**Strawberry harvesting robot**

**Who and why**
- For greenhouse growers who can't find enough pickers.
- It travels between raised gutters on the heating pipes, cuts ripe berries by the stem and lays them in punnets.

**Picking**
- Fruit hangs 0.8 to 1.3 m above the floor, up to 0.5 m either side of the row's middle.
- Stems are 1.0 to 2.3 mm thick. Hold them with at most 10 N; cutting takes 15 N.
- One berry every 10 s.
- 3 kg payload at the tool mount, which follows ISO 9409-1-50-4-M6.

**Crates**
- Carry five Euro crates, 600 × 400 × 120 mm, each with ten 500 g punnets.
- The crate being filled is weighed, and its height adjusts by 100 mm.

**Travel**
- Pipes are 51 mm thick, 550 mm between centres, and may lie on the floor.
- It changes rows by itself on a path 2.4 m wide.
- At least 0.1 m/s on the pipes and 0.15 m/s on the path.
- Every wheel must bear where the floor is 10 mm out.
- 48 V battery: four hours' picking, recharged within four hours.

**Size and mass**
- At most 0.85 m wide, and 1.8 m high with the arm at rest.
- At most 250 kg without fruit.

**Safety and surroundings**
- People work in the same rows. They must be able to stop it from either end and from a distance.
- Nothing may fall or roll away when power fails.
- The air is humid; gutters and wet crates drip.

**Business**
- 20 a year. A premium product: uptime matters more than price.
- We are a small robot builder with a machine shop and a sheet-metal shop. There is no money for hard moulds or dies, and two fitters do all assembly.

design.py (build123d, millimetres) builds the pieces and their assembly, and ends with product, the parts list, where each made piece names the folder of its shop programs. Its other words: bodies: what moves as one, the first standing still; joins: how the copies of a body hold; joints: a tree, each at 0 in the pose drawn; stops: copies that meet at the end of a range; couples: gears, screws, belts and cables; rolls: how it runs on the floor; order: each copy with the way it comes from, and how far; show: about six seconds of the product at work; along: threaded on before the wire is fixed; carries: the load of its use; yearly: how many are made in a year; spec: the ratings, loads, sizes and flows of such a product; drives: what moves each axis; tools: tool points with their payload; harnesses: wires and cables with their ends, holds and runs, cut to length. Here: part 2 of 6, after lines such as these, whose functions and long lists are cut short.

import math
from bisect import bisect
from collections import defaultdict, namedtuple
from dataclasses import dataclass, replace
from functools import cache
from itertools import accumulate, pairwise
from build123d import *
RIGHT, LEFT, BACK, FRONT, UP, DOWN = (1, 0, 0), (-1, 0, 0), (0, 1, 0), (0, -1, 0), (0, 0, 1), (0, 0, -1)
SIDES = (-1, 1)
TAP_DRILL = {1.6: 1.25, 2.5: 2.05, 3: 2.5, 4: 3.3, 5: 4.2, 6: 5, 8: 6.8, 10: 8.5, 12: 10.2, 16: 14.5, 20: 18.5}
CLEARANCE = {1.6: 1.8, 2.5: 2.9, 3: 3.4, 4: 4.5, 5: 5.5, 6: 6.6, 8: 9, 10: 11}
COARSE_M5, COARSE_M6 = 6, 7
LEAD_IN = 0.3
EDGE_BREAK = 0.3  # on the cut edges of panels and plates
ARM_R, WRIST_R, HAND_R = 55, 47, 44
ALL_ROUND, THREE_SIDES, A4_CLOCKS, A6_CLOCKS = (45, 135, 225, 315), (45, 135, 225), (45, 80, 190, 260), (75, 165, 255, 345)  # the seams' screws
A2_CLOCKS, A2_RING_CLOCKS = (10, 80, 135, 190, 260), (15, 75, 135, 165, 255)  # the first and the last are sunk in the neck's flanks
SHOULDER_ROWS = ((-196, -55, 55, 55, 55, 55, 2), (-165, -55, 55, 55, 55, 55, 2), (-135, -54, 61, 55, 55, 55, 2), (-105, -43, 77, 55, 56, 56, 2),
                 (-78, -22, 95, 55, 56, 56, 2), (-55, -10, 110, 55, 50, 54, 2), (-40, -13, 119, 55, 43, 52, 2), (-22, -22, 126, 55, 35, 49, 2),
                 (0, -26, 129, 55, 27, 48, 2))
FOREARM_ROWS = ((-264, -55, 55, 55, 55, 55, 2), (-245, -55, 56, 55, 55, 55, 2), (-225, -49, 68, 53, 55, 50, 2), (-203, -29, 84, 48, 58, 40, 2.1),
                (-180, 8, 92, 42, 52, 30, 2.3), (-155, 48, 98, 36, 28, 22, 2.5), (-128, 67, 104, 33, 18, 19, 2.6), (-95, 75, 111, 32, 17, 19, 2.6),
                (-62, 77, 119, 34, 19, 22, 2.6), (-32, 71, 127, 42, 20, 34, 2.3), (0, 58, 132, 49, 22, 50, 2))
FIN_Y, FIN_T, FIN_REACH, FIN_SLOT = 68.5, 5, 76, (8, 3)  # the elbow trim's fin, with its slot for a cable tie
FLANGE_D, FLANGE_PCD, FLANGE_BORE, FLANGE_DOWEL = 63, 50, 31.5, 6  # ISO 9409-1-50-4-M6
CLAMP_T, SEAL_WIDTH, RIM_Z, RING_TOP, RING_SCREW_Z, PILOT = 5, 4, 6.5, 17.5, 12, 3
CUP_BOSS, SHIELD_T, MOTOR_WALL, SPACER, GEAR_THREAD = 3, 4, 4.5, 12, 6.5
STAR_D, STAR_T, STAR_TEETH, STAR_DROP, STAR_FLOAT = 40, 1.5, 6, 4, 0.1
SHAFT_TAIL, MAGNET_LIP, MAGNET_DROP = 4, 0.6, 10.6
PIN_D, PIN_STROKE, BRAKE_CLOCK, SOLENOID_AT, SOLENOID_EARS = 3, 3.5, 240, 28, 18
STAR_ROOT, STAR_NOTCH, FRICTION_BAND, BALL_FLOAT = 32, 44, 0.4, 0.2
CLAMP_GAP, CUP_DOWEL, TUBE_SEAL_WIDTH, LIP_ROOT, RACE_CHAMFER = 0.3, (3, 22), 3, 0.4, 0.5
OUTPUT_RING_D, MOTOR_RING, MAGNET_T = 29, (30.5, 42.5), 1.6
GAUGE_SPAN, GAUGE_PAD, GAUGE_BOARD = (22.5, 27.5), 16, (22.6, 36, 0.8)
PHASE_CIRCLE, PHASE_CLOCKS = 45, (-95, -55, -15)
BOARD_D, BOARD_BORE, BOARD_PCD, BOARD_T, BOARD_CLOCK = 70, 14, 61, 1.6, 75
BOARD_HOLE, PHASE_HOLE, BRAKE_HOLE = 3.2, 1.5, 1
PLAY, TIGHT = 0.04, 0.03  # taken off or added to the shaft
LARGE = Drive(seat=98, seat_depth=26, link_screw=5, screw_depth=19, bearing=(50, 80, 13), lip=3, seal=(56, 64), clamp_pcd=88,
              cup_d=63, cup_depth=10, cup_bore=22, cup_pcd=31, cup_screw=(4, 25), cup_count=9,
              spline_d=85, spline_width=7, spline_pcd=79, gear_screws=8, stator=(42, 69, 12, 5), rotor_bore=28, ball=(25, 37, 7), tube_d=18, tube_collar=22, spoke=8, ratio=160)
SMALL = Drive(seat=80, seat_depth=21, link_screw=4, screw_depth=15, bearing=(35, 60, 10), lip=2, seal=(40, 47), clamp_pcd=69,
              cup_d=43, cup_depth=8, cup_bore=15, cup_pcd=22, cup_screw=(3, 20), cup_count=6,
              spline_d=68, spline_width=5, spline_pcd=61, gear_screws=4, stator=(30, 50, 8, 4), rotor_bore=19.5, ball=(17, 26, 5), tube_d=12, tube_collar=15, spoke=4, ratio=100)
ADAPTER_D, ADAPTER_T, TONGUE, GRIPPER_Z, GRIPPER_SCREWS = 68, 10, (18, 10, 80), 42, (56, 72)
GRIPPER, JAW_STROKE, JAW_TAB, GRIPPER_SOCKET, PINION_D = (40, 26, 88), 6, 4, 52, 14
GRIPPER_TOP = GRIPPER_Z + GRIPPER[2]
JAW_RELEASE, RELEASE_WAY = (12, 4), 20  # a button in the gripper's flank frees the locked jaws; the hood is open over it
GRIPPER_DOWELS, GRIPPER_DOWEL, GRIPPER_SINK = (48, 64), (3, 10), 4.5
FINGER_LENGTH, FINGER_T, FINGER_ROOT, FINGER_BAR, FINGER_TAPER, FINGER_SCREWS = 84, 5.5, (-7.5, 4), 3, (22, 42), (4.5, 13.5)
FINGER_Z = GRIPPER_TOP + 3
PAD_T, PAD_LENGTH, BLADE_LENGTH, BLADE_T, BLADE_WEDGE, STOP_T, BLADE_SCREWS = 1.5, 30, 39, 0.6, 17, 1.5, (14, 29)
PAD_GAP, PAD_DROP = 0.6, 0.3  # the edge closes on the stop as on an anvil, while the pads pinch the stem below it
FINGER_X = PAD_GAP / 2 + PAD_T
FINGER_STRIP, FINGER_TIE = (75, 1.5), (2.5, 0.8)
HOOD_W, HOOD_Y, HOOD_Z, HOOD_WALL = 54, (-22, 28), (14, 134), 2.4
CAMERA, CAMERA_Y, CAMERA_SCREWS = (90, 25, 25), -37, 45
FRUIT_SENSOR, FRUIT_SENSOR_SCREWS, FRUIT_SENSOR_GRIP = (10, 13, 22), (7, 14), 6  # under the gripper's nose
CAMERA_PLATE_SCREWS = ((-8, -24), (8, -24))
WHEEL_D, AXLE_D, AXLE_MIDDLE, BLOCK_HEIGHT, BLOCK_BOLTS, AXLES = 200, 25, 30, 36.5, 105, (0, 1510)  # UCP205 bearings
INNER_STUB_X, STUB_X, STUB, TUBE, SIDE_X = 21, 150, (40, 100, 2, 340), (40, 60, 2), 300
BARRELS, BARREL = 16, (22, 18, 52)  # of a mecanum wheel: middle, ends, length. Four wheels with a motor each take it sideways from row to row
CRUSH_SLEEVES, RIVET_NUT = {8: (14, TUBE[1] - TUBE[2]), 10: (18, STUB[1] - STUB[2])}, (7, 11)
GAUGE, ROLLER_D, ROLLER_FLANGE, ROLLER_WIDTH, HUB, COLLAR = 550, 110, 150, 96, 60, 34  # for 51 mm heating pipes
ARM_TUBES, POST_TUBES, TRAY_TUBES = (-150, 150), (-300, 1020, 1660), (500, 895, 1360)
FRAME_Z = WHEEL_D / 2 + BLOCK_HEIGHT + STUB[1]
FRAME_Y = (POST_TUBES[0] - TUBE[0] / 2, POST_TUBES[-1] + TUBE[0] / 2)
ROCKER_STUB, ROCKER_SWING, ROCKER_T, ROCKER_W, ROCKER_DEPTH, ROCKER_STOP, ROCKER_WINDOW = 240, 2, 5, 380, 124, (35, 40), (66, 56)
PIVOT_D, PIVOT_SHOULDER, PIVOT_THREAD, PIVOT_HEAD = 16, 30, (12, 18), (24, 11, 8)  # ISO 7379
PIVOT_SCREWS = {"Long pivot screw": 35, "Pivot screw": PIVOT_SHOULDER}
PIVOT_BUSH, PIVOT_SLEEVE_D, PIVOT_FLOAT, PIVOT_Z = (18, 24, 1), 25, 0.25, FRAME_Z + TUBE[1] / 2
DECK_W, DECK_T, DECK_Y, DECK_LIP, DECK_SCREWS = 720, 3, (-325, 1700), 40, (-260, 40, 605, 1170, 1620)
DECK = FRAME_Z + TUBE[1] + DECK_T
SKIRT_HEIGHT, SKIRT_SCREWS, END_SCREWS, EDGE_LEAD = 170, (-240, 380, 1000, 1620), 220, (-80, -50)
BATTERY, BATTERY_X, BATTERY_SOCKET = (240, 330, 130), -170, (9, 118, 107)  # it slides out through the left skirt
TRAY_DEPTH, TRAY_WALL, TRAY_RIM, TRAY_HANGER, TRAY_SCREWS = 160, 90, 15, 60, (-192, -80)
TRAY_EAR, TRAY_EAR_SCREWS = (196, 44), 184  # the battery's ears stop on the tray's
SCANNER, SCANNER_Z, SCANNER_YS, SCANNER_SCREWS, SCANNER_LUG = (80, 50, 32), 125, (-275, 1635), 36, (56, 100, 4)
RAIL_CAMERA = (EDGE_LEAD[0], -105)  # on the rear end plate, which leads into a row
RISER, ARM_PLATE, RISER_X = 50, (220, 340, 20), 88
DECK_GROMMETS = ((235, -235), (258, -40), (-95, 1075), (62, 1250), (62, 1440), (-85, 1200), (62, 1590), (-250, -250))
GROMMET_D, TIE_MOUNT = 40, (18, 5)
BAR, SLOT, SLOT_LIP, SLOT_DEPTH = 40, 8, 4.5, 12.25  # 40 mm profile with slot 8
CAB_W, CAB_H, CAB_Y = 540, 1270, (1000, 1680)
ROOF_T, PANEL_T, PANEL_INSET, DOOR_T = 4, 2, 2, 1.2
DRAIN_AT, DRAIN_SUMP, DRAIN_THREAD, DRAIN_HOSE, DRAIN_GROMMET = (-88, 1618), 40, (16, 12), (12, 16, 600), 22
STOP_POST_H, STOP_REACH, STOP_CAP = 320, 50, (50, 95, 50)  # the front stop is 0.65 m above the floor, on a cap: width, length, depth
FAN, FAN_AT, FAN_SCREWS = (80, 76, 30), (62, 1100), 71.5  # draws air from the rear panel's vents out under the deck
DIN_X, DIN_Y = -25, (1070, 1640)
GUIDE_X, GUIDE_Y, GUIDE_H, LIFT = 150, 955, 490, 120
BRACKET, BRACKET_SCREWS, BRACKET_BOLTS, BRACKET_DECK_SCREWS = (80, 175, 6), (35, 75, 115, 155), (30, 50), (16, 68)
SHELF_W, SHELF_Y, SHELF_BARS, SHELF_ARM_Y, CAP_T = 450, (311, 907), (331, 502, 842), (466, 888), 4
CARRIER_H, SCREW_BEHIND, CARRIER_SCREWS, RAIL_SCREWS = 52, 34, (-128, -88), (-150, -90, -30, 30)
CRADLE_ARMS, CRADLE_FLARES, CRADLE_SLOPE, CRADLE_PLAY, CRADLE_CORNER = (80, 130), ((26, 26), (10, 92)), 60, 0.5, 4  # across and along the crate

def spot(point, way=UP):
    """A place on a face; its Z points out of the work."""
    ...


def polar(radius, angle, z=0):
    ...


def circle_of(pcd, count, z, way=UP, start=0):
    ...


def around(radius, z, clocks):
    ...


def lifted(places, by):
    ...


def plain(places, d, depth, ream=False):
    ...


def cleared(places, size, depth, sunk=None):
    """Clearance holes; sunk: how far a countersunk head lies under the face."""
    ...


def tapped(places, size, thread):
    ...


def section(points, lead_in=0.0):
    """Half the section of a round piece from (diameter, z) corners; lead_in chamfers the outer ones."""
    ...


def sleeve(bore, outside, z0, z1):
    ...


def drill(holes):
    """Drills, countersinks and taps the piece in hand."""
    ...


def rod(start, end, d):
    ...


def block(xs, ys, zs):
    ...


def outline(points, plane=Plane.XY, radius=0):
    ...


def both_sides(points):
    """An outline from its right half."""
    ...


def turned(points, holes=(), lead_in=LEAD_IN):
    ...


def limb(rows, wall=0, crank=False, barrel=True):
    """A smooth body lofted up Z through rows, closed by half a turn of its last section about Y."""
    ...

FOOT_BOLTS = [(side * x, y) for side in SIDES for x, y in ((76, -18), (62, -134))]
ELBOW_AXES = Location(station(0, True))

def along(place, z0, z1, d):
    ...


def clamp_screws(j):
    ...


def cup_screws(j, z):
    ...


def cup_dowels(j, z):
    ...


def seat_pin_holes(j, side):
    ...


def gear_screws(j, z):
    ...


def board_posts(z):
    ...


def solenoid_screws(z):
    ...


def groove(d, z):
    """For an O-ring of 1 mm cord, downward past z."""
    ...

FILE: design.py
def gear_housing(j):
    """The bearing stands proud of it by more than its width's tolerance, so that the clamp ring pinches. The radial holes are blind: the grease stays in."""
    tail, end, way = j.spline_d + 4, j.motor_z - 2, j.cup_d + 4
    corners = [(j.bearing[1], -CLAMP_GAP), (j.seat - PLAY, -CLAMP_GAP), (j.seat - PLAY, -j.seat_depth), (tail, -j.seat_depth), (tail, end), (j.spline_d, end),
               (j.spline_d, j.spline_z), (way, j.spline_z), (way, -j.bearing[2]), (j.bearing[1], -j.bearing[2])]
    clocks = {*ALL_ROUND, *{LARGE: A2_CLOCKS + A4_CLOCKS, SMALL: A6_CLOCKS}.get(j, ())}
    return corners, (tapped(lifted(clamp_screws(j), -CLAMP_T - CLAMP_GAP), 3, 8) + tapped(gear_screws(j, j.spline_z), 3, GEAR_THREAD + 0.8)
                     + tapped(around(j.seat / 2, -j.screw_depth, sorted(-a for a in clocks)), j.link_screw, 2 * j.link_screw + 1.6) + seat_pin_holes(j, -1))


def clamp_ring(j):
    relief = j.bearing[1] - 8
    return ([(j.seal[1], CLAMP_T), (j.seat - 1, CLAMP_T), (j.seat - 1, 0), (relief, 0), (relief, 0.4), (j.seal[1] - 3, 0.4), (j.seal[1] - 3, 1.4), (j.seal[1], 1.4)],
            cleared(clamp_screws(j), 3, CLAMP_T + 1, 0))


def output_flange(j):
    bore, d, width = j.tube_d + 0.4, j.bearing[0], j.bearing[2]
    corners = [(bore, -PILOT - CLAMP_GAP), (d - PLAY, -PILOT - CLAMP_GAP), *groove(d, -PILOT - 3), (d - PLAY, -width), (d + 6, -width), (d + 6, j.boss_z),
               (j.cup_bore - PLAY, j.boss_z), (j.cup_bore - PLAY, j.boss_z - 2), (bore, j.boss_z - 2)]
    return corners, cleared(cup_screws(j, j.boss_z), j.cup_screw[0], width + 1) + plain(cup_dowels(j, j.boss_z), CUP_DOWEL[0], width + 1, ream=True)


def torque_ring(j):
    pilot = j.bearing[0] - PLAY
    corners = [(j.tube_d, RING_TOP), (j.seat - PLAY, RING_TOP), (j.seat - PLAY, RIM_Z), (j.seal[0], RIM_Z), (j.seal[0], 0), (pilot, 0), (pilot, -PILOT), (j.tube_d, -PILOT)]
    return corners, (tapped(cup_screws(j, -PILOT), j.cup_screw[0], 11.5) + plain(cup_dowels(j, -PILOT), CUP_DOWEL[0], CUP_DOWEL[1] + j.boss_z - CUP_BOSS + PILOT + 1, ream=True)
                     + tapped(around(j.seat / 2, RING_SCREW_Z, sorted({*ALL_ROUND, *A2_RING_CLOCKS * (j is LARGE)})), j.link_screw, 11) + seat_pin_holes(j, 1))


@cache
def torque_windows(j):
    """Four windows leave four spokes, which bend under the joint's torque."""
    with BuildSketch() as windows:
        Circle(j.window[1])
        Circle(j.window[0], mode=Mode.SUBTRACT)
        for angle in (0, 90):
            Rectangle(j.seat, j.spoke, rotation=angle, mode=Mode.SUBTRACT)
        fillet(windows.vertices(), 4.5)
    return windows.sketch


def end_shield(j):
    z, ball = j.shield_z, j.ball
    corners = [(ball[1] - 3, z - 1), (j.cup_d + 6, z - 1), (j.cup_d + 6, z), (j.spline_d - PLAY, z), *groove(j.spline_d, z - 2), (j.spline_d - PLAY, j.motor_z),
               (ball[1] + 4, j.motor_z), (ball[1] + 4, j.front_ball_z - ball[2]), (ball[1] - 0.015, j.front_ball_z - ball[2]), (ball[1] - 0.015, j.front_ball_z), (ball[1] - 3, j.front_ball_z)]
    return corners, plain(gear_screws(j, j.motor_z), 3.2, SHIELD_T + 1)


def motor_housing(j):
    d, ball, stack_end = j.stator[1], j.ball, j.stack_z - j.stator[2]
    back, floor = max(d + 4, BOARD_D), j.wall_z - ball[2] - BALL_FLOAT
    corners = [(d, j.motor_z), (j.spline_d - PLAY, j.motor_z), (j.spline_d - PLAY, j.motor_z - MOTOR_WALL), (d + 4, j.motor_z - MOTOR_WALL),
               *([(d + 4, j.wall_z), (back, j.wall_z)] if back > d + 4 else []), (back, j.back_z), (ball[1] + 4, j.back_z), (ball[1] + 4, j.back_z - 3.5),
               (ball[1] - 3, j.back_z - 3.5), (ball[1] - 3, floor), (ball[1], floor), (ball[1], j.wall_z), (d - 2, j.wall_z), (d - 2, stack_end), (d, stack_end)]
    holes = plain([p * Rot(180, 0, 0) for p in gear_screws(j, j.motor_z)], 3.2, MOTOR_WALL + 1)
    holes += plain([spot(polar(PHASE_CIRCLE / 2, a, j.back_z), DOWN) for a in PHASE_CLOCKS], 2.5, MOTOR_WALL + 0.5)
    holes += tapped(board_posts(j.back_z), 3, MOTOR_WALL + 1) + tapped(solenoid_screws(j.back_z), 2.5, MOTOR_WALL + 1)
    return corners, holes + (plain(gear_screws(j, j.back_z), 6.2, MOTOR_WALL + 1) if back > d + 4 else [])


def rotor_shaft(j):
    bore, d, nose, collar, tail = j.tube_d + 1, j.ball[0], j.hub_z - TUBE_SEAL_WIDTH, j.front_ball_z - j.ball[2], j.back_z - STAR_DROP
    return [(bore, nose), (d - 1 + TIGHT, nose), (d - 1 + TIGHT, j.shield_z), (d + 0.01, j.shield_z), (d + 0.01, collar), (j.rotor_bore - PLAY, collar),
            (j.rotor_bore - PLAY, j.wall_z), (d + 0.01, j.wall_z), (d + 0.01, tail), (d - 2 + TIGHT, tail), (d - 2 + TIGHT, tail - SHAFT_TAIL), (bore, tail - SHAFT_TAIL)], []


def cable_tube(j):
    end = j.back_z - MAGNET_DROP + MAGNET_T
    return [(j.tube_d - 2, RING_TOP + 1.5), (j.tube_collar, RING_TOP + 1.5), (j.tube_collar, RING_TOP), (j.tube_d - PLAY, RING_TOP), (j.tube_d - PLAY, end), (j.tube_d - 2, end)], []


@cache
def make_gear_housing(j):
    return turned(*gear_housing(j))


@cache
def make_clamp_ring(j):
    return turned(*clamp_ring(j))


@cache
def make_output_flange(j):
    corners, holes = output_flange(j)
    with BuildPart() as flange:
        revolve(section(corners, LEAD_IN), Axis.Z)
        shoulder = flange.edges().filter_by(GeomType.CIRCLE).filter_by_position(Axis.Z, -j.bearing[2] - 0.1, -j.bearing[2] + 0.1)
        fillet(shoulder.sort_by(SortBy.RADIUS)[0], LIP_ROOT)
        drill(holes)
    return flange.part


@cache
def make_torque_ring(j):
    corners, holes = torque_ring(j)
    with BuildPart() as ring:
        revolve(section(corners, LEAD_IN), Axis.Z)
        extrude(Pos(0, 0, RIM_Z - 0.5) * torque_windows(j), RING_TOP, mode=Mode.SUBTRACT)
        drill(holes)
    return ring.part


@cache
def make_end_shield(j):
    return turned(*end_shield(j))


@cache
def make_motor_housing(j):
    return turned(*motor_housing(j))


@cache
def make_rotor_shaft(j):
    return turned(*rotor_shaft(j))


@cache
def make_cable_tube(j):
    return turned(*cable_tube(j))


def star_bore(j):
    return j.ball[0] - 2 + 2 * FRICTION_BAND


@cache
def make_star_wheel(j, grinding_stock=0):
    with BuildPart() as star:
        with BuildSketch():
            Circle(STAR_D / 2)
            notch = [polar(d / 2, side * STAR_NOTCH / 2) for d, side in ((STAR_ROOT, -1), (2 * STAR_D, -1), (2 * STAR_D, 1), (STAR_ROOT, 1))]
            with PolarLocations(0, STAR_TEETH):  # radial flanks: the load can't cam the pin out
                Polygon(*notch, align=None, mode=Mode.SUBTRACT)
            Circle((star_bore(j) - grinding_stock) / 2, mode=Mode.SUBTRACT)
        extrude(amount=STAR_T)
    return star.part


BRAKE_PINS = [(Rot(0, 0, BRAKE_CLOCK) * Pos(SOLENOID_AT + 3, side * 2.5)).position for side in SIDES]
PHASE_PINS = [polar(PHASE_CIRCLE / 2, a) for a in PHASE_CLOCKS]


@cache
def make_drive_board():
    with BuildPart() as board:
        with BuildSketch():
            Circle(BOARD_D / 2)
            Circle(BOARD_BORE / 2, mode=Mode.SUBTRACT)
            for points, d in (([p.position for p in board_posts(0)], BOARD_HOLE), (PHASE_PINS, PHASE_HOLE), (BRAKE_PINS, BRAKE_HOLE)):
                with Locations(*[(p.X, -p.Y) for p in points]):
                    Circle(d / 2, mode=Mode.SUBTRACT)
        extrude(amount=BOARD_T)
    return board.part


@cache
def make_gauge_board():
    with BuildPart() as board:
        with BuildSketch():
            Circle(GAUGE_BOARD[1] / 2)
            Circle(GAUGE_BOARD[0] / 2, mode=Mode.SUBTRACT)
        extrude(amount=GAUGE_BOARD[2])
    return board.part


@cache
def make_ring(bore, outside, z0, z1):
    """Bearing rings, seals, washers and rotors."""
    return turned(sleeve(bore, outside, z0, z1), lead_in=0)


@cache
def make_o_ring(d):
    """A cord of 1 mm on the floor of its groove, in a bore of d."""
    with BuildPart() as ring:
        Torus(d / 2 - 0.3, 0.5)
    return ring.part


@cache
def make_lip_seal(j):
    d, outside = j.seal
    return turned([(outside, 0), (outside, SEAL_WIDTH), (d + 2, SEAL_WIDTH), (d - 0.3, 1), (d + 1.5, 0.5), (d + 3.4, SEAL_WIDTH - 1), (outside - 2, SEAL_WIDTH - 1), (outside - 2, 0)], lead_in=0)


@cache
def make_tube_seal(j):
    """In the wave generator's hub; its lip runs on the cable tube."""
    d, outside, width = j.tube_d, j.ball[0] - 1, TUBE_SEAL_WIDTH
    return turned([(outside, width), (outside, 0), (d + 0.8, 0), (d - 0.3, width - 0.8), (d + 0.9, width - 0.4), (d + 2, 0.8), (outside - 1.4, 0.8), (outside - 1.4, width)], lead_in=0)


@cache
def make_circular_spline(j):
    return turned(sleeve(j.cup_d + 0.4, j.spline_d - PLAY, j.shield_z, j.spline_z), cleared(gear_screws(j, j.shield_z), 3, 10))


@cache
def make_flexspline(j):
    z, boss = j.boss_z, j.cup_pcd + 9
    return turned([(j.cup_bore, z), (boss, z), (boss, z - 1), (j.cup_d, z - 1), (j.cup_d, j.shield_z), (j.cup_d - 1.2, j.shield_z), (j.cup_d - 1.2, z - 1.6), (boss, z - 1.6),
                   (boss, z - CUP_BOSS), (j.cup_bore, z - CUP_BOSS)], cleared(cup_screws(j, z - CUP_BOSS), j.cup_screw[0], 4) + plain(cup_dowels(j, z - CUP_BOSS), CUP_DOWEL[0], 4), 0)


@cache
def make_wave_generator(j):
    bore, d, top = j.ball[0] - 1, j.cup_d - 1.6, j.spline_z - 0.5
    return turned([(bore, j.shield_z), (d, j.shield_z), (d, top), (bore + 4, top), (bore + 4, j.hub_z), (bore, j.hub_z)], lead_in=0)


@cache
def make_stator(j):
    bore, d, stack, head = j.stator
    z0, z1 = j.stack_z, j.stack_z - stack
    with BuildPart() as stator:
        revolve(section([(bore, z0), (bore + 1, z0), (bore + 1, z0 + head), (d - 3, z0 + head), (d - 3, z0), (d - PLAY, z0), (d - PLAY, z1), (d - 3, z1), (d - 3, z1 - head),
                         (bore + 1, z1 - head), (bore + 1, z1), (bore, z1)]), Axis.Z)
        add([rod((p.X, p.Y, z1), (p.X, p.Y, j.board_z - 3), 1.3) for p in PHASE_PINS])
    return stator.part


@cache
def make_motor_magnet(j):
    """Its hub is pressed on until its lip meets the shaft's end, which sets the air gap and holds the ring square."""
    tail, face = j.back_z - STAR_DROP, j.back_z - MAGNET_DROP
    z, stop, bore, way, (inner, outer) = tail - STAR_T - STAR_FLOAT, tail - SHAFT_TAIL, j.ball[0] - 2, j.tube_d + 1, MOTOR_RING
    return turned([(bore, z), (30, z), (30, z - 1.5), (outer, z - 1.5), (outer, face), (inner, face), (inner, stop - MAGNET_LIP), (way, stop - MAGNET_LIP), (way, stop), (bore, stop)], lead_in=0)


@cache
def make_solenoid():
    """Lies on the motor's back along X, hanging toward -Z, with two solder pins up to the board."""
    with BuildPart() as solenoid:
        add(block((SOLENOID_AT - 6, SOLENOID_AT + 6.5), (-5, 5), (0, -9.5)))
        add(block((SOLENOID_AT - 2, SOLENOID_AT + 4), (-12, 12), (0, -1.5)))
        add([rod((SOLENOID_AT + 3, side * 2.5, -9), (SOLENOID_AT + 3, side * 2.5, -SPACER - 3), 0.8) for side in SIDES])
        add(rod((0, 0, -5.25), (SOLENOID_AT + 3, 0, -5.25), PIN_D + 0.1), mode=Mode.SUBTRACT)
        add(rod((SOLENOID_AT - PIN_STROKE - 1, 0, -5.25), (SOLENOID_AT + 3, 0, -5.25), 4.6), mode=Mode.SUBTRACT)
        drill(cleared([spot((SOLENOID_AT + 1, side * SOLENOID_EARS / 2, 0)) for side in SIDES], 2.5, 2))
    return solenoid.part


@cache
def make_brake_pin():
    with BuildPart() as pin:
        add(rod((STAR_D / 2 + 0.8, 0, -5.25), (SOLENOID_AT, 0, -5.25), PIN_D))
        add(rod((SOLENOID_AT - 1, 0, -5.25), (SOLENOID_AT + 3, 0, -5.25), 4.5))
    return pin.part


@cache
def make_gauge():
    """On a spoke along X, its ribbon of three leads laid up onto the gauge board."""
    edge, top = GAUGE_BOARD[1] / 2 + 0.5, GAUGE_BOARD[2]
    ribbon = [(GAUGE_PAD - 1, top), (edge, top), (GAUGE_SPAN[0] + 1, 0.1)]
    with BuildPart() as gauge:
        add(block(GAUGE_SPAN, (-1.8, 1.8), (0, 0.3)))
        extrude(outline(ribbon + [(x, z + 0.15) for x, z in ribbon[::-1]], Plane.XZ), 1.6, both=True)
    return gauge.part


@cache
def make_cable_bush(j):
    bore = 4.2 if j is LARGE else 3.6
    return turned([(bore, RING_TOP + 3), (j.tube_d + 1, RING_TOP + 3), (j.tube_d + 1, RING_TOP + 1.5), (j.tube_d - 1.8, RING_TOP + 1.5), (j.tube_d - 1.8, RING_TOP - 2), (bore, RING_TOP - 2)], lead_in=0)


@cache
def make_spacer():
    with BuildPart() as spacer:
        with BuildSketch():
            RegularPolygon(2.5, 6, major_radius=False)
        extrude(amount=SPACER)
        add(rod((0, 0, 0), (0, 0, -4), 3))
        add(rod((0, 0, SPACER), (0, 0, SPACER - 6), 3), mode=Mode.SUBTRACT)
    return spacer.part


def make_bearing_ring(sizes, outer, z=0):
    bore, outside, width = sizes
    race = bore + 0.32 * (outside - bore)
    return make_ring(*((race + 0.1, outside) if outer else (bore, race)), z, z + width)


@cache
def make_roller_inner_ring(j):
    with BuildPart() as ring:
        add(make_bearing_ring(j.bearing, False, -j.bearing[2]))
        chamfer(ring.edges().filter_by(GeomType.CIRCLE).group_by(SortBy.RADIUS)[0], RACE_CHAMFER)
    return ring.part


def make_rotor(j):
    return make_ring(j.rotor_bore, j.stator[0] - 1, j.stack_z - j.stator[2], j.stack_z)


def make_friction_band(j):
    return make_ring(j.ball[0] - 2, star_bore(j) + TIGHT, 0, STAR_T)


@cache
def make_output_magnet(j):
    """Its spigot stands in the end of the cable tube."""
    face, spigot, bore = j.back_z - MAGNET_DROP, j.tube_d - 2 - PLAY, j.tube_d - 3.4
    back = face + MAGNET_T
    return turned([(bore, face), (OUTPUT_RING_D, face), (OUTPUT_RING_D, back), (spigot, back), (spigot, back + 3), (bore, back + 3)])


# ---------------------------------------------------------------- stem tool
TONGUE_Y = (-TONGUE[1] / 2, TONGUE[1] / 2)
GRIPPER_DROP = (GRIPPER[1] + TONGUE[1]) / 2
ADAPTER = [(0, -4), (FLANGE_BORE - PLAY - 1, -4), (FLANGE_BORE - PLAY, -3.5), (FLANGE_BORE - PLAY, 0), (ADAPTER_D, 0), (ADAPTER_D, ADAPTER_T), (0, ADAPTER_T)]
ADAPTER_HOLES = (cleared(circle_of(FLANGE_PCD, 4, ADAPTER_T, start=45), 6, ADAPTER_T + 1, 0) + plain([spot((0, FLANGE_PCD / 2, ADAPTER_T))], FLANGE_DOWEL + 0.1, ADAPTER_T + 1)
                 + tapped([spot((0, TONGUE_Y[0], z), FRONT) for z in GRIPPER_SCREWS], 4, TONGUE[1] + 1.5)
                 + plain([spot((0, TONGUE_Y[0], z), FRONT) for z in GRIPPER_DOWELS], GRIPPER_DOWEL[0], TONGUE[1] + 1, ream=True)
                 + tapped([spot((*p, ADAPTER_T)) for p in CAMERA_PLATE_SCREWS], 4, ADAPTER_T + 1.5))


def tongue_outline():
    return outline(both_sides([(TONGUE[0] / 2, y) for y in TONGUE_Y]), Plane.XY.offset(ADAPTER_T), 1)


@cache
def make_tool_adapter():
    with BuildPart() as adapter:
        revolve(section(ADAPTER), Axis.Z)
        extrude(tongue_outline(), TONGUE[2] - ADAPTER_T)
        drill(ADAPTER_HOLES)
    return adapter.part


# The finger lies flat: X from its root to its tip, Y up.
FINGER = [(0, FINGER_ROOT[0]), (FINGER_LENGTH, FINGER_ROOT[0]), (FINGER_LENGTH, FINGER_ROOT[0] + FINGER_BAR), (FINGER_TAPER[1], FINGER_ROOT[0] + FINGER_BAR),
          (FINGER_TAPER[0], FINGER_ROOT[1]), (0, FINGER_ROOT[1])]
FINGER_HOLES = (tapped([spot((x, 0, FINGER_T)) for x in FINGER_SCREWS], 3, FINGER_T + 1)
                + tapped([spot((FINGER_LENGTH - x, FINGER_ROOT[0] + FINGER_BAR, FINGER_T / 2), BACK) for x in BLADE_SCREWS], 1.6, FINGER_BAR + 1))
BLADE_W = FINGER_X + FINGER_T


@cache
def make_finger():
    with BuildPart() as finger:
        extrude(outline(FINGER), FINGER_T)
        drill(FINGER_HOLES)
    return finger.part

@cache
def cutter_blank():
    """X back from the tip, Y outward from where blade and stop meet."""
    with BuildSketch() as blank:
        Rectangle(BLADE_LENGTH, BLADE_W, align=Align.MIN)
        with Locations(*[(x, FINGER_X + FINGER_T / 2) for x in BLADE_SCREWS]):
            Circle(CLEARANCE[1.6] / 2, mode=Mode.SUBTRACT)
    return blank.sketch


@cache
def make_blade():
    with BuildPart() as blade:
        extrude(cutter_blank(), BLADE_T)
        extrude(outline([(0, 0), (1 / math.tan(math.radians(BLADE_WEDGE)), 1), (0, 1)], Plane.YZ), BLADE_LENGTH, mode=Mode.SUBTRACT)
    return blade.part


@cache
def make_blade_stop():
    with BuildPart() as stop:
        extrude(cutter_blank(), STOP_T)
    return stop.part


@cache
def make_finger_strip():
    return plate((0, FINGER_STRIP[0]), centred(FINGER_T), FINGER_STRIP[1], radius=1)


@cache
def make_finger_tie():
    """Round the finger and its strip, with its head below."""
    (width, t), height = FINGER_TIE, FINGER_BAR + FINGER_STRIP[1]
    with BuildPart() as tie:
        with BuildSketch():
            RectangleRounded(FINGER_T + 2 * t, height + 2 * t, t)
            with Locations((0, -height / 2)):
                Rectangle(4, 2.5, align=(Align.CENTER, Align.MAX))
            Rectangle(FINGER_T, height, mode=Mode.SUBTRACT)
        extrude(amount=width)
    return tie.part


@cache
def make_stem_pad():
    with BuildPart() as pad:
        Box(PAD_LENGTH, FINGER_BAR - PAD_DROP, PAD_T, align=Align.MIN)
    return pad.part


CAMERA_PLATE = (ADAPTER_T, HOOD_Z[0])
CAMERA_PLATE_T = CAMERA_PLATE[1] - CAMERA_PLATE[0]
CAMERA_PLATE_HOLES = cleared([spot((*p, CAMERA_PLATE_T)) for p in CAMERA_PLATE_SCREWS], 4, CAMERA_PLATE_T + 1, 0.2)
CAMERA_SPOTS = [spot((side * CAMERA_SCREWS / 2, CAMERA_Y, CAMERA_PLATE[0]), DOWN) for side in SIDES]
GRIPPER_SPOTS = [spot((0, GRIPPER_SINK - GRIPPER[1] / 2, z), FRONT) for z in GRIPPER_SCREWS]
HOOD_PAD = 5
HOOD_SCREWS = [spot((0, -GRIPPER[1] / 2 - HOOD_PAD, z), FRONT) for z in GRIPPER_DOWELS]
FRUIT_SENSOR_SPOTS = [spot((0, -GRIPPER[1] / 2, GRIPPER_TOP - z), FRONT) for z in FRUIT_SENSOR_SCREWS]


@cache
def make_camera_plate():
    y = CAMERA_Y - GRIPPER_DROP
    with BuildPart() as bracket:
        with BuildSketch():
            add(outline(both_sides([(30, y - 10), (30, y + 7), (16, y + 17), (16, CAMERA_PLATE_SCREWS[0][1] + 9)]), radius=3))
            with Locations((0, y)), GridLocations(CAMERA_SCREWS, 0, 2, 1):
                Circle(CLEARANCE[3] / 2, mode=Mode.SUBTRACT)
        extrude(amount=CAMERA_PLATE_T)
        drill(CAMERA_PLATE_HOLES)
    return bracket.part


@cache
def make_tool_hood():
    (low, high), (z0, z1), half = HOOD_Y, HOOD_Z, HOOD_W / 2
    with BuildPart() as hood:
        extrude(outline(both_sides([(half, low), (half, high)]), Plane.XY.offset(z0), 5), z1 - z0)
        extrude(outline(both_sides([(half - HOOD_WALL, low + HOOD_WALL), (half - HOOD_WALL, high - HOOD_WALL)]), Plane.XY.offset(z0), 3), z1 - z0, mode=Mode.SUBTRACT)
        add(block((-8, 8), (-GRIPPER[1] / 2, low + 1), (z0, GRIPPER_SCREWS[1] + 8)))
        extrude(outline([(low, z1 - 34), (high - 8, z1), (low, z1)], Plane.YZ), half, both=True, mode=Mode.SUBTRACT)
        add([*(along(p, 0, 12, 8) for p in HOOD_SCREWS), rod((0, 0, GRIPPER_SOCKET), (HOOD_W, 0, GRIPPER_SOCKET), 14), rod((0, 0, GRIPPER_SOCKET), (-HOOD_W, 0, GRIPPER_SOCKET), RELEASE_WAY)], mode=Mode.SUBTRACT)
        drill(cleared(HOOD_SCREWS, 3, HOOD_PAD + 1))
    return hood.part


@cache
def make_gripper():
    w, h = GRIPPER[0] / 2, GRIPPER[1] / 2
    with BuildPart() as gripper:
        extrude(outline(both_sides([(w, -h), (w, h)]), Plane.XY.offset(GRIPPER_Z), 2), GRIPPER[2])
        add(rod((1 - w, 0, GRIPPER_SOCKET), (-w - JAW_RELEASE[1], 0, GRIPPER_SOCKET), JAW_RELEASE[0]))
        add([block((side * 0.2, side * (13 + JAW_STROKE)), (-y, y), (GRIPPER_TOP - 7, GRIPPER_TOP - z)) for side in SIDES for y, z in ((4.05, 0), (7.05, 2.95))], mode=Mode.SUBTRACT)
        add(rod((0, 0, GRIPPER_TOP - 30), (0, 0, GRIPPER_TOP - 7), PINION_D + 0.06), mode=Mode.SUBTRACT)
        add([*(along(p, 0, GRIPPER_SINK, 7.5) for p in GRIPPER_SPOTS), *(along(p, -HOOD_PAD - 7, 0, 3) for p in HOOD_SCREWS)], mode=Mode.SUBTRACT)
        add([along(p, -5, 0, 3) for p in FRUIT_SENSOR_SPOTS], mode=Mode.SUBTRACT)
        drill(cleared(GRIPPER_SPOTS, 4, GRIPPER[1]) + plain([spot((0, h, z), BACK) for z in GRIPPER_DOWELS], GRIPPER_DOWEL[0] + 0.02, 5))
    return gripper.part


@cache
def make_fruit_sensor():
    """Its two lenses look along the underside of the fingers, at the berry that hangs there."""
    (w, h, length), top = FRUIT_SENSOR, -GRIPPER[1] / 2
    with BuildPart() as sensor:
        extrude(outline(both_sides([(w / 2, top - h), (w / 2, top)]), Plane.XY.offset(GRIPPER_TOP - length), 1), length - 1)
        with BuildSketch(Plane.XY.offset(GRIPPER_TOP - 1)), Locations((0, top - h / 2)), GridLocations(0, h / 2, 1, 2):
            Circle(2.5)
        extrude(amount=0.8, taper=45)
        add([along(p, start, h, d) for p in FRUIT_SENSOR_SPOTS for start, d in ((0, CLEARANCE[3]), (FRUIT_SENSOR_GRIP, 6.5))], mode=Mode.SUBTRACT)
    return sensor.part


def make_gripper_pinion():
    return make_ring(0, PINION_D, GRIPPER_TOP - 29.95, GRIPPER_TOP - 7)


@cache
def make_gripper_jaw():
    with BuildPart() as jaw:
        add([block((0.5, 13), (-7, 7), (GRIPPER_TOP - 6.95, GRIPPER_TOP - 3)), block((0.5, 13), (-4, 4), (GRIPPER_TOP - 3, FINGER_Z)),
             block((BLADE_W, BLADE_W + JAW_TAB), (-4, 4), (FINGER_Z, FINGER_Z + 18))])
        drill(cleared([spot((BLADE_W + JAW_TAB, 0, FINGER_Z + z), RIGHT) for z in FINGER_SCREWS], 3, JAW_TAB) + plain([spot((BLADE_W + JAW_TAB, 0, FINGER_Z + 9), RIGHT)], 2, JAW_TAB))
    return jaw.part


@cache
def make_depth_camera():
    with BuildPart() as camera:
        with BuildSketch():
            SlotOverall(*CAMERA[:2])
        extrude(amount=CAMERA[2])
        with BuildSketch(Plane.XY.offset(CAMERA[2])), Locations((-33, 0), (-18, 0), (11, 0), (32, 0)):
            Circle(4.5)
        extrude(amount=-1, mode=Mode.SUBTRACT)
        add([rod((side * CAMERA_SCREWS / 2, 0, 0), (side * CAMERA_SCREWS / 2, 0, 5), 3) for side in SIDES], mode=Mode.SUBTRACT)
    return camera.part


STRAPS = {"Shoulder strap": (SHOULDER_ROWS, -172, spot(polar(ARM_R + 5.7, 75, -171), (-1, 0.27, 0)), around(ARM_R, -172, [52])[0]),
          "Forearm strap": (FOREARM_ROWS, -120, spot((35, 99, -120), (0, 0.2, 1)), spot((-33.5, 86, -120), LEFT))}  # link, station, eye, head
ELBOW_TIE = ELBOW_AXES * spot((0, FIN_Y, -FIN_REACH - 4.6), RIGHT)
FOREARM_EYE = spot(polar(ARM_R + 5.7, 15, -246), (-0.08, 0.3, 1))
EYE, STRAP_HEAD = (8.6, 11.6, 4.8), (7.5, 7.5, 5)


@cache
def strap(rows, s, eye, head):
    """A cable tie round a link, with an eye that grips the tool cables."""
    with BuildPart() as band:
        add(limb(rows, -1.6))
        add(block((-70, 70), (-140, 140), (s - EYE[2] / 2, s + EYE[2] / 2)), mode=Mode.INTERSECT)
        add(along(eye, -EYE[2] / 2, EYE[2] / 2, EYE[1]))
        with BuildSketch(head):
            RectangleRounded(*STRAP_HEAD[:2], 1)
        extrude(amount=STRAP_HEAD[2], both=True)
        add([limb(rows, -0.15), along(eye, -EYE[2], EYE[2], EYE[0])], mode=Mode.SUBTRACT)
    return band.part


@cache
def make_clip(eye, foot, rows):
    with BuildPart() as clip:
        add(rod(eye.position + Vector(foot) * 2, eye.position + Vector(foot) * 20, 12))
        add(along(eye, -EYE[2] / 2, EYE[2] / 2, EYE[1]))
        add([limb(rows), along(eye, -10, 10, EYE[0])], mode=Mode.SUBTRACT)
    return clip.part


# ---------------------------------------------------------------- trolley below the deck
def break_edges(sheet, thickness):
    """Breaks the outline and the openings of the sheet in hand, on both faces; holes that a screw's head covers stay square."""
    normals = defaultdict(list)
    for face in sheet.faces():
        for edge in face.edges():
            if abs(edge.length - thickness) > 0.01 and not (edge.is_closed and edge.radius < CLEARANCE[10] / 2):
                normals[edge].append(face.normal_at(edge @ 0.5))
    chamfer([edge for edge, pair in normals.items() if pair[0].dot(pair[-1]) < 0.5], EDGE_BREAK)


def plate(xs, ys, thickness, holes=(), windows=(), radius=2, deburred=False):
    """A flat piece of sheet; windows are (x, y, diameter) or (x, y, width, height)."""
    with BuildPart() as sheet:
        with BuildSketch():
            add(outline([(xs[0], ys[0]), (xs[1], ys[0]), (xs[1], ys[1]), (xs[0], ys[1])], radius=radius))
            for x, y, *size in windows:
                with Locations((x, y)):
                    Circle(size[0] / 2, mode=Mode.SUBTRACT) if len(size) == 1 else RectangleRounded(*size, 1, mode=Mode.SUBTRACT)
        extrude(amount=thickness)
        if deburred:
            break_edges(sheet, thickness)
        drill(holes)
    return sheet.part


def centred(size):
    return -size / 2, size / 2


def box_tube(width, height, wall, ends, holes):
    """Lies along X on z = 0."""
    with BuildPart() as tube:
        with BuildSketch(Plane.YZ.offset(ends[0])), Locations((0, height / 2)):
            RectangleRounded(width, height, 2 * wall)
            RectangleRounded(width - 2 * wall, height - 2 * wall, wall, mode=Mode.SUBTRACT)
        extrude(amount=ends[1] - ends[0])
        drill(holes)
    return tube.part


def through_tube(points, size=8, height=TUBE[1]):
    """The bolt's hole in the upper wall, its crush sleeve's in the lower one."""
    points = [(side * x, y) for side in SIDES for x, y in points]
    return cleared([spot((*p, height)) for p in points], size, 6) + plain([spot((*p, 0), DOWN) for p in points], CRUSH_SLEEVES[size][0], 6)


def crush_sleeve(size):
    d, length = CRUSH_SLEEVES[size]
    return sleeve(CLEARANCE[size], d - 0.1, 0, length)


@cache
def make_crush_sleeve(size):
    return turned(crush_sleeve(size))


def make_rivet_nut():
    return make_ring(5, RIVET_NUT[0] + TIGHT, -RIVET_NUT[1], 0)  # setting it upsets a bead behind the wall


CROSS = centred(2 * SIDE_X - TUBE[0])
POST_X = CAB_W / 2 - BAR / 2
BRACKET_FEET = [(GUIDE_X, GUIDE_Y - BAR / 2 - y) for y in BRACKET_BOLTS]
BRACKET_TOES = [(side * GUIDE_X, GUIDE_Y - BAR / 2 - y) for side in SIDES for y in BRACKET_DECK_SCREWS]
TORQUE_ARM_SCREWS = (90, 110)
TORQUE_ARM_SPOTS = [spot((x, 0, 0), DOWN) for x in TORQUE_ARM_SCREWS]
STUB_HOLES = through_tube([(BLOCK_BOLTS / 2, 0)], 10, STUB[1]) + plain(TORQUE_ARM_SPOTS, RIVET_NUT[0], 6)
TUBES = {"Side tube": (*TUBE, FRAME_Y, plain([spot((y, 0, TUBE[1])) for y in DECK_SCREWS], RIVET_NUT[0], 6)),
         "Arm tube": (*TUBE, CROSS, through_tube([(RISER_X, 0)]) + plain([spot((0, TUBE[0] / 2, TUBE[1] / 2), BACK)], PIVOT_SLEEVE_D, TUBE[0] + 1)),
         "Post tube": (*TUBE, CROSS, through_tube([(POST_X, 0)]) + plain([spot((side * END_SCREWS, TUBE[0] / 2, TUBE[1] / 2), BACK) for side in SIDES], RIVET_NUT[0], 6)),
         "Tray tube": (*TUBE, CROSS, through_tube([(x, y - TRAY_TUBES[1]) for x, y in BRACKET_FEET]) + plain([spot((x, 0, 0), DOWN) for x in TRAY_SCREWS], RIVET_NUT[0], 6)),
         "Axle stub": (*STUB[:3], centred(STUB[3]), STUB_HOLES),
         "Rocker stub": (*STUB[:3], centred(ROCKER_STUB), STUB_HOLES)}


@cache
def make_tube(name):
    return box_tube(*TUBES[name])


def folded(points, thickness, plane, length):
    """Sheet bent at one thickness of radius; points run along its middle."""
    with BuildSketch() as edge:
        with BuildLine():
            FilletPolyline(*points, radius=1.5 * thickness)
        trace(line_width=thickness)
    return Solid.extrude(plane * edge.face(), plane.z_dir * length)


# The cheek lies flat about its pivot. At the end of the swing, its folded ends meet the arm tube from below.
ROCKER_TOP = -(TUBE[1] / 2 + ROCKER_W / 2 * math.sin(math.radians(ROCKER_SWING))) / math.cos(math.radians(ROCKER_SWING))
ROCKER_HOLES = plain([spot((0, 0, ROCKER_T))], PIVOT_BUSH[0], ROCKER_T + 2, ream=True)
PIVOT_FACE = ROCKER_T + PIVOT_BUSH[2] + PIVOT_FLOAT  # the sleeve's, from the cheek's inner face
PIVOT_SEAT, PIVOT_END = PIVOT_SHOULDER - PIVOT_FLOAT, 2 * ARM_TUBES[1] - ROCKER_STUB - PIVOT_FACE
PIVOT_SLEEVE = [(PIVOT_D, PIVOT_FACE), (PIVOT_SLEEVE_D - 0.1, PIVOT_FACE), (PIVOT_SLEEVE_D - 0.1, PIVOT_END), (TAP_DRILL[PIVOT_THREAD[0]], PIVOT_END),
                (TAP_DRILL[PIVOT_THREAD[0]], PIVOT_SEAT), (PIVOT_D, PIVOT_SEAT)]
PIVOT_HOLES = tapped([spot((0, 0, PIVOT_END))], PIVOT_THREAD[0], PIVOT_END - PIVOT_SEAT + 4)


@cache
def rocker_blank(reach):
    """reach: how far its two ends run out."""
    edge = STUB_X + STUB[0] / 2 + 6
    with BuildSketch() as blank:
        add(outline(both_sides([(edge, -ROCKER_DEPTH), (edge, ROCKER_TOP - ROCKER_STOP[1]), (reach, ROCKER_TOP - ROCKER_STOP[1]), (reach, ROCKER_TOP), (62, ROCKER_TOP), (16, 22)])))
        fillet(blank.vertices().filter_by_position(Axis.X, -70, 70), 20)
        fillet(blank.vertices().group_by(Axis.Y)[0], 3)
        with Locations((0, (ROCKER_TOP - ROCKER_DEPTH) / 2)), GridLocations(INNER_STUB_X + STUB_X, 0, 2, 1):
            RectangleRounded(*ROCKER_WINDOW, 12, mode=Mode.SUBTRACT)
    return blank.face()


@cache
def make_rocker_cheek():
    end = [(ROCKER_W / 2 - 3 * ROCKER_T, ROCKER_T / 2), *(((ROCKER_W - ROCKER_T) / 2, z) for z in (ROCKER_T / 2, ROCKER_STOP[0]))]
    with BuildPart() as cheek:
        extrude(rocker_blank(ROCKER_W / 2 - 2 * ROCKER_T), ROCKER_T)
        add([folded([(side * x, z) for x, z in end], ROCKER_T, Plane.XZ.offset(-ROCKER_TOP), ROCKER_STOP[1]) for side in SIDES])
        break_edges(cheek, ROCKER_T)
        drill(ROCKER_HOLES)
    return cheek.part


@cache
def make_pivot_sleeve():
    return turned(PIVOT_SLEEVE, PIVOT_HOLES)


@cache
def make_pivot_bush():
    (d, flange, t), bore = PIVOT_BUSH, PIVOT_D + PLAY
    return turned([(bore, 0), (d + TIGHT, 0), (d + TIGHT, ROCKER_T), (flange, ROCKER_T), (flange, ROCKER_T + t), (bore, ROCKER_T + t)])


@cache
def make_pivot_screw(name):
    (head, height, key), (size, length), d, shoulder = PIVOT_HEAD, PIVOT_THREAD, PIVOT_D - PLAY, PIVOT_SCREWS[name]
    with BuildPart() as screw:
        revolve(section([(0, height), (head, height), (head, 0), (d, 0), (d, -shoulder), (size, -shoulder), (size, -shoulder - length), (0, -shoulder - length)], LEAD_IN), Axis.Z)
        with BuildSketch(Plane.XY.offset(height)):
            RegularPolygon(key / 2, 6, major_radius=False)
        extrude(amount=-height / 2, mode=Mode.SUBTRACT)
    return screw.part


# The scanner's back lies on its lug at x = 0; z is from the floor.
SCANNER_SPOTS = [spot((0, y, SCANNER_Z + SCANNER[1] / 2), LEFT) for y in centred(SCANNER_SCREWS)]


@cache
def make_scanner_lug():
    width, height, t = SCANNER_LUG
    return plate(centred(width), (-height, 0), t, windows=[(p.position.Y, p.position.Z - FRAME_Z, CLEARANCE[5]) for p in SCANNER_SPOTS])


@cache
def make_safety_scanner():
    size, case, window = SCANNER
    with BuildPart() as scanner:
        with BuildSketch(Plane.XY.offset(SCANNER_Z)) as plan:
            Rectangle(size, size, align=(Align.MIN, Align.CENTER))
            fillet(plan.vertices().group_by(Axis.X)[-1], 30)
        extrude(amount=case)
        with Locations((size / 2, 0, SCANNER_Z)):
            Cone(size / 2 - 12, size / 2 - 4, window, align=(Align.CENTER, Align.CENTER, Align.MAX))
        add([along(p, -8, 0, 5) for p in SCANNER_SPOTS], mode=Mode.SUBTRACT)
    return scanner.part


BOXES = {"Arm controller": ((-168, 1315), (89, 445, 355)), "Inverter": ((160, 1190), (100, 220, 190)), "Computer": ((165, 1515), (80, 180, 170))}
BOX_FEET = [(x + dx * (size[0] / 2 - 15), y + dy * (size[1] / 2 + 10)) for (x, y), size in BOXES.values() for dx in SIDES for dy in SIDES]
DIN_SCREWS = [(DIN_X, DIN_Y[0] + 10), (DIN_X, DIN_Y[1] - 10)]
FAN_BOLTS = [(FAN_AT[0] + x, FAN_AT[1] + y) for x in centred(FAN_SCREWS) for y in centred(FAN_SCREWS)]
POSTS = [(side * POST_X, y) for side in SIDES for y in POST_TUBES[1:]]
STOP_POST = (-POST_X, POST_TUBES[0])  # over a hole that the front tube has in common with the cabinet's
RISERS = [(side * RISER_X, y) for side in SIDES for y in ARM_TUBES]
DECK_CUTS = ([(side * SIDE_X, y, CLEARANCE[5]) for side in SIDES for y in DECK_SCREWS] + [(*p, GROMMET_D) for p in DECK_GROMMETS] + [(*STOP_POST, CLEARANCE[8]), (GUIDE_X, GUIDE_Y + SCREW_BEHIND, 22)]
             + [(*p, CLEARANCE[8]) for p in POSTS + RISERS + [(side * x, y) for side in SIDES for x, y in BRACKET_FEET]] + [(*FAN_AT, FAN[1]), (*DRAIN_AT, DRAIN_GROMMET)] + [(*p, CLEARANCE[4]) for p in FAN_BOLTS])
DECK_HOLES = plain([spot((*p, DECK_T)) for p in BOX_FEET + DIN_SCREWS + BRACKET_TOES] + [spot((side * DECK_W / 2, y, DECK_T - 25), (side, 0, 0)) for side in SIDES for y in SKIRT_SCREWS], RIVET_NUT[0], 5)


@cache
def make_deck():
    x = (DECK_W - DECK_T) / 2
    with BuildPart() as deck:
        add(folded([(-x, DECK_T - DECK_LIP), (-x, DECK_T / 2), (x, DECK_T / 2), (x, DECK_T - DECK_LIP)], DECK_T, Plane.XZ.offset(-DECK_Y[1]), DECK_Y[1] - DECK_Y[0]))
        add([rod((x, y, 0), (x, y, DECK_T), d) for x, y, d in DECK_CUTS], mode=Mode.SUBTRACT)
        break_edges(deck, DECK_T)
        drill(DECK_HOLES)
    return deck.part


@cache
def make_stop_cap():
    """Lies on the end of the front stop's post; its flanks shelter the button's contacts."""
    width, length, depth = STOP_CAP
    x, t = (width - PANEL_T) / 2, PANEL_T / 2
    with BuildPart() as cap:
        add(folded([(-x, PANEL_T - depth), (-x, t), (x, t), (x, PANEL_T - depth)], PANEL_T, Plane.XZ.offset(BAR / 2 - length), length))
        fillet(cap.edges().filter_by(lambda e: e.length < 1.1 * PANEL_T), CRADLE_CORNER)
        add(rod((0, STOP_REACH, 0), (0, STOP_REACH, PANEL_T), 22.5), mode=Mode.SUBTRACT)
        break_edges(cap, PANEL_T)
        drill(plain([spot((0, 0, PANEL_T))], CLEARANCE[8], PANEL_T))
    return cap.part


@cache
def make_skirt():
    battery_way = (sum(TRAY_TUBES[:2]) / 2, -SKIRT_HEIGHT, 2 * TRAY_EAR[0] + 20, 190)
    rise = SCANNER_Z + SCANNER[1] + 5 - DECK + SKIRT_HEIGHT
    scanner_ways = [(corner, -SKIRT_HEIGHT, 2 * abs(corner - y) + SCANNER[0] + 10, 2 * rise) for corner, y in zip(DECK_Y, SCANNER_YS)]
    return plate(DECK_Y, (-SKIRT_HEIGHT, -8), PANEL_T, windows=[battery_way, *scanner_ways, *((y, -25, COARSE_M5) for y in SKIRT_SCREWS)], radius=6, deburred=True)


RAIL_CAMERA_SCREWS = [(RAIL_CAMERA[0] + x, RAIL_CAMERA[1]) for x in centred(CAMERA_SCREWS)]


@cache
def make_end_plate():
    return plate(centred(DECK_W - 16), (TUBE[1] / 2 + DECK_T - SKIRT_HEIGHT, TUBE[1] / 2 - 1), PANEL_T, radius=6, deburred=True,
                 windows=[(side * END_SCREWS, 0, COARSE_M5) for side in SIDES] + [(*EDGE_LEAD, 16), (*RAIL_CAMERA, 20)] + [(*p, CLEARANCE[3]) for p in RAIL_CAMERA_SCREWS])


TRAY_SPAN = TRAY_TUBES[1] - TRAY_TUBES[0]
TRAY_INSIDE = BATTERY[1] + 6
TRAY_MOUTH, TRAY_LENGTH, TRAY_EAR_Z = BATTERY[0] / 2, BATTERY[0] - 3 * PANEL_T, TRAY_WALL - TRAY_EAR[1] / 2
TRAY_HANGERS = [BATTERY_X - x for x in TRAY_SCREWS]
TRAY_EAR_SPOTS = [spot((side * TRAY_EAR_SCREWS, TRAY_MOUTH, TRAY_EAR_Z), BACK) for side in SIDES]


@cache
def make_battery_tray():
    """A channel on four hangers, its mouth toward +Y; the cables under the frame pass over its walls."""
    x, t = (TRAY_INSIDE + PANEL_T) / 2, PANEL_T / 2
    with BuildPart() as tray:
        add(folded([(-x, TRAY_WALL), (-x, t), (x, t), (x, TRAY_WALL)], PANEL_T, Plane.XZ.offset(TRAY_MOUTH - TRAY_LENGTH), TRAY_LENGTH))
        for side in SIDES:
            hanger = [(side * x, TRAY_WALL), (side * x, TRAY_DEPTH - t), (side * (TRAY_SPAN / 2 + TRAY_RIM), TRAY_DEPTH - t)]
            add([folded(hanger, PANEL_T, Plane.XZ.offset(-y - TRAY_HANGER / 2), TRAY_HANGER) for y in TRAY_HANGERS])
            ear = [(side * x, TRAY_LENGTH - TRAY_MOUTH), (side * x, TRAY_MOUTH - t), (side * TRAY_EAR[0], TRAY_MOUTH - t)]
            add(folded(ear, PANEL_T, Plane.XY.offset(TRAY_WALL - TRAY_EAR[1]), TRAY_EAR[1]))
        break_edges(tray, PANEL_T)
        drill(plain([spot((side * TRAY_SPAN / 2, y, TRAY_DEPTH)) for side in SIDES for y in TRAY_HANGERS], COARSE_M5, 3) + plain(TRAY_EAR_SPOTS, RIVET_NUT[0], 3))
    return tray.part


RISER_SECTION = sleeve(CLEARANCE[8], 29, 0, RISER)
ARM_PLATE_HOLES = cleared([spot((*p, ARM_PLATE[2])) for p in RISERS], 8, 21) + tapped([spot((*p, ARM_PLATE[2])) for p in FOOT_BOLTS], 8, 23)


@cache
def make_riser():
    return turned(RISER_SECTION)


@cache
def make_arm_plate():
    return plate(centred(ARM_PLATE[0]), centred(ARM_PLATE[1]), ARM_PLATE[2], ARM_PLATE_HOLES, radius=20, deburred=True)


AXLE_START, INNER_SHOULDER_X, SHOULDER_X = INNER_STUB_X - COLLAR / 2, INNER_STUB_X + COLLAR / 2, STUB_X - COLLAR / 2
WHEEL_X = STUB_X + COLLAR / 2
ROLLER_X = WHEEL_X + HUB
AXLE_END = ROLLER_X + ROLLER_WIDTH
KEY, SHAFT_KEYWAY, HUB_KEYWAY, MOTOR_X = (8, 7, 40), 4, 3.3, 85  # DIN 6885 A
SHAFT_KEYWAY_W = KEY[0] - TIGHT  # P9
KEYWAYS = [(MOTOR_X, AXLE_MIDDLE), (WHEEL_X + HUB / 2, AXLE_D), (GAUGE / 2, AXLE_D)]
AXLE = [(0, AXLE_START), (AXLE_D - 0.02, AXLE_START), (AXLE_D - 0.02, INNER_SHOULDER_X), (AXLE_MIDDLE, INNER_SHOULDER_X), (AXLE_MIDDLE, SHOULDER_X), (AXLE_D - 0.02, SHOULDER_X),
        (AXLE_D - 0.02, AXLE_END), (0, AXLE_END)]
AXLE_HOLES = tapped([spot((0, 0, AXLE_END))], 8, 18)
ROLLER = [(AXLE_D, 0), (ROLLER_FLANGE - 2, 0), (ROLLER_FLANGE - 2, 12), (ROLLER_D, 20), (ROLLER_D, ROLLER_WIDTH), (AXLE_D, ROLLER_WIDTH)]


def keyway(d, z0, z1):
    add(block((0, d / 2 + HUB_KEYWAY), centred(KEY[0] + PLAY), (z0, z1)), mode=Mode.SUBTRACT)


@cache
def make_axle():
    with BuildPart() as axle:
        revolve(section(AXLE, LEAD_IN), Axis.Z)
        for z, d in KEYWAYS:
            with BuildSketch(Plane((d / 2 - SHAFT_KEYWAY, 0, z), UP, RIGHT)):
                SlotOverall(KEY[2], SHAFT_KEYWAY_W)
            extrude(amount=5, mode=Mode.SUBTRACT)
        drill(AXLE_HOLES)
    return axle.part


@cache
def make_rail_roller():
    with BuildPart() as roller:
        revolve(section(ROLLER, LEAD_IN), Axis.Z)
        keyway(AXLE_D, 0, ROLLER_WIDTH)
    return roller.part


@cache
def make_key():
    with BuildPart() as key:
        with BuildSketch(Plane((0, 0, 0), UP, RIGHT)):
            SlotOverall(KEY[2], KEY[0])
        extrude(amount=KEY[1])
    return key.part


@cache
def make_floor_wheel(hand):
    (belly, tip, length), cheek = BARREL, WHEEL_D - 12
    half = [(AXLE_D, 0), (42, 0), (42, 6), (cheek, 6), (cheek, 9), (55, 9)]
    with BuildPart() as barrel:
        with BuildSketch(Plane.XZ):
            with BuildLine():
                flank = ThreePointArc((tip / 2, -length / 2), (belly / 2, 0), (tip / 2, length / 2))
                Polyline(flank @ 1, (0, length / 2), (0, -length / 2), flank @ 0)
            make_face()
        revolve(axis=Axis.Z)
    with BuildPart() as wheel:
        revolve(section(half + [(d, HUB - z) for d, z in half[::-1]]), Axis.Z)
        with Locations((0, 0, HUB / 2)), PolarLocations((WHEEL_D - belly) / 2, BARRELS):
            add(barrel.part, rotation=(45 * hand, 0, 0))
        keyway(AXLE_D, 0, HUB)
    return wheel.part


@cache
def make_bearing_block():
    """Axis along Z, foot toward +X."""
    with BuildPart() as housing:
        Cylinder(34, 28)
        add(block((BLOCK_HEIGHT - 15, BLOCK_HEIGHT), centred(140), centred(38)))
        Cylinder(17.05, 40, mode=Mode.SUBTRACT)
        drill(cleared([spot((BLOCK_HEIGHT, side * BLOCK_BOLTS / 2, 0), RIGHT) for side in SIDES], 10, 15))
    return housing.part


MOTOR_LENGTH, MOTOR_SOCKETS, GEAR_CASE, TORQUE_ARM_T = 160, 18, (MOTOR_X - 42, MOTOR_X + 42), 6


def torque_arm_screws(hand):
    return [spot((BLOCK_HEIGHT - TORQUE_ARM_T, -hand * y, STUB_X), LEFT) for y in TORQUE_ARM_SCREWS]


@cache
def make_gearmotor(hand):
    """Gear case round the axle (Z), motor along hand * Y, torque arm the other way, under the stub."""
    arm = [(40, 70), (120, 120), (120, STUB_X + 12), (76, STUB_X + 12), (76, GEAR_CASE[1]), (30, GEAR_CASE[1])]
    with BuildPart() as case:
        extrude(outline(both_sides([(48, -48), (48, 48)]), Plane.XY.offset(GEAR_CASE[0]), 10), GEAR_CASE[1] - GEAR_CASE[0])
        extrude(outline([(-hand * y, z) for y, z in arm], Plane.YZ.offset(BLOCK_HEIGHT)), -TORQUE_ARM_T)
        add(rod((0, 0, MOTOR_X), (0, hand * MOTOR_LENGTH, MOTOR_X), 70))
        add([rod((0, 0, 0), (0, 0, STUB_X), 45.1), rod((0, 0, MOTOR_X - 10.05), (0, 0, MOTOR_X + 10.05), 70.1)], mode=Mode.SUBTRACT)
        drill(plain(torque_arm_screws(hand), COARSE_M5, TORQUE_ARM_T))
    return case.part


@cache
def make_gearmotor_shaft():
    with BuildPart() as shaft:
        revolve(section(sleeve(AXLE_MIDDLE + 0.02, 45, *GEAR_CASE)), Axis.Z)
        revolve(section(sleeve(44, 70, MOTOR_X - 10, MOTOR_X + 10)), Axis.Z)
        keyway(AXLE_MIDDLE, *GEAR_CASE)
    return shaft.part


@cache
def make_battery():
    """Handle, ears and socket are on its face, toward -X."""
    face, ear_z, (out, mouth, z) = -BATTERY[0] / 2, TRAY_EAR_Z - PANEL_T, BATTERY_SOCKET
    with BuildPart() as pack:
        extrude(outline(both_sides([(BATTERY[0] / 2, y) for y in centred(BATTERY[1])]), radius=8), BATTERY[2])
        add(block((face - 40, face), centred(130), (50, 65)))
        add(block((face - 30, face), centred(110), (50, 65)), mode=Mode.SUBTRACT)
        add([block((face - PANEL_T, face), (side * (BATTERY[1] / 2 - 40), side * TRAY_EAR[0]), [ear_z + k for k in centred(TRAY_EAR[1])]) for side in SIDES])
        add(block((face - 2 * out, face), (mouth - 48, mouth), (z - 18, z + 18)))
        drill(plain([spot((face - PANEL_T, side * TRAY_EAR_SCREWS, ear_z), LEFT) for side in SIDES], 9, PANEL_T))
    return pack.part


@cache
def make_safety_edge():
    with BuildPart() as edge:
        add(block(centred(640), (-70, 12), (0, 3)))
        extrude(outline([(-70, 1), (-30, 1), (-34, 45), (-66, 45)], Plane.YZ, 6), 320, both=True)
        drill(cleared([spot((side * END_SCREWS, 0, 3)) for side in SIDES], 5, 3))
    return edge.part


# ---------------------------------------------------------------- cabinet
SLOT_SHAPE = both_sides([(SLOT / 2, 1), (SLOT / 2, -SLOT_LIP), (10, -SLOT_LIP), (10, -7.5), (5.25, -SLOT_DEPTH)])


@cache
def profile(cells=1, rounded=False):
    """Slot profile of 40 x 40 or 40 x 80; rounded: the quarter round, with slots toward -X and -Y only."""
    centres = [(0, BAR * (k - (cells - 1) / 2)) for k in range(cells)]
    with BuildSketch() as shape:
        Rectangle(BAR, BAR * cells)
        if rounded:
            with Locations((-BAR / 2, -BAR / 2)):
                Circle(BAR, mode=Mode.INTERSECT)
            Polygon((7, -4), (14, -4), (11.5, 0), (6.3, 6.3), (0, 11.5), (-4, 14), (-4, 7), (3, 6), (6, 3), align=None, mode=Mode.SUBTRACT)
        fillet(shape.face().outer_wire().vertices(), 1.5 if rounded else 4)
        with Locations(*[(x * 15, y * (BAR * cells / 2 - 5)) for x in SIDES for y in SIDES][:1 if rounded else 4]):
            RectangleRounded(5.5, 5.5, 1.5, mode=Mode.SUBTRACT)
        with Locations(*centres):
            Circle(TAP_DRILL[8] / 2, mode=Mode.SUBTRACT)
        faces = [(centres[0], 180), (centres[0], 90)] if rounded else [(centres[0], 180), (centres[-1], 0), *((c, side * 90) for c in centres for side in SIDES)]
        add([Pos(*c) * Rot(0, 0, turn) * Pos(0, BAR / 2) * outline(SLOT_SHAPE) for c, turn in faces], mode=Mode.SUBTRACT)
        if cells > 1:
            add(outline(both_sides([(6, -13), (12, -7), (17, -7), (17, 7), (12, 7), (6, 13)])), mode=Mode.SUBTRACT)
    return shape.face()


def end_threads(length):
    return tapped([spot((0, 0, 0), DOWN), spot((0, 0, length))], 8, 22)


SHELF_BAR = SHELF_W - 2 * BAR
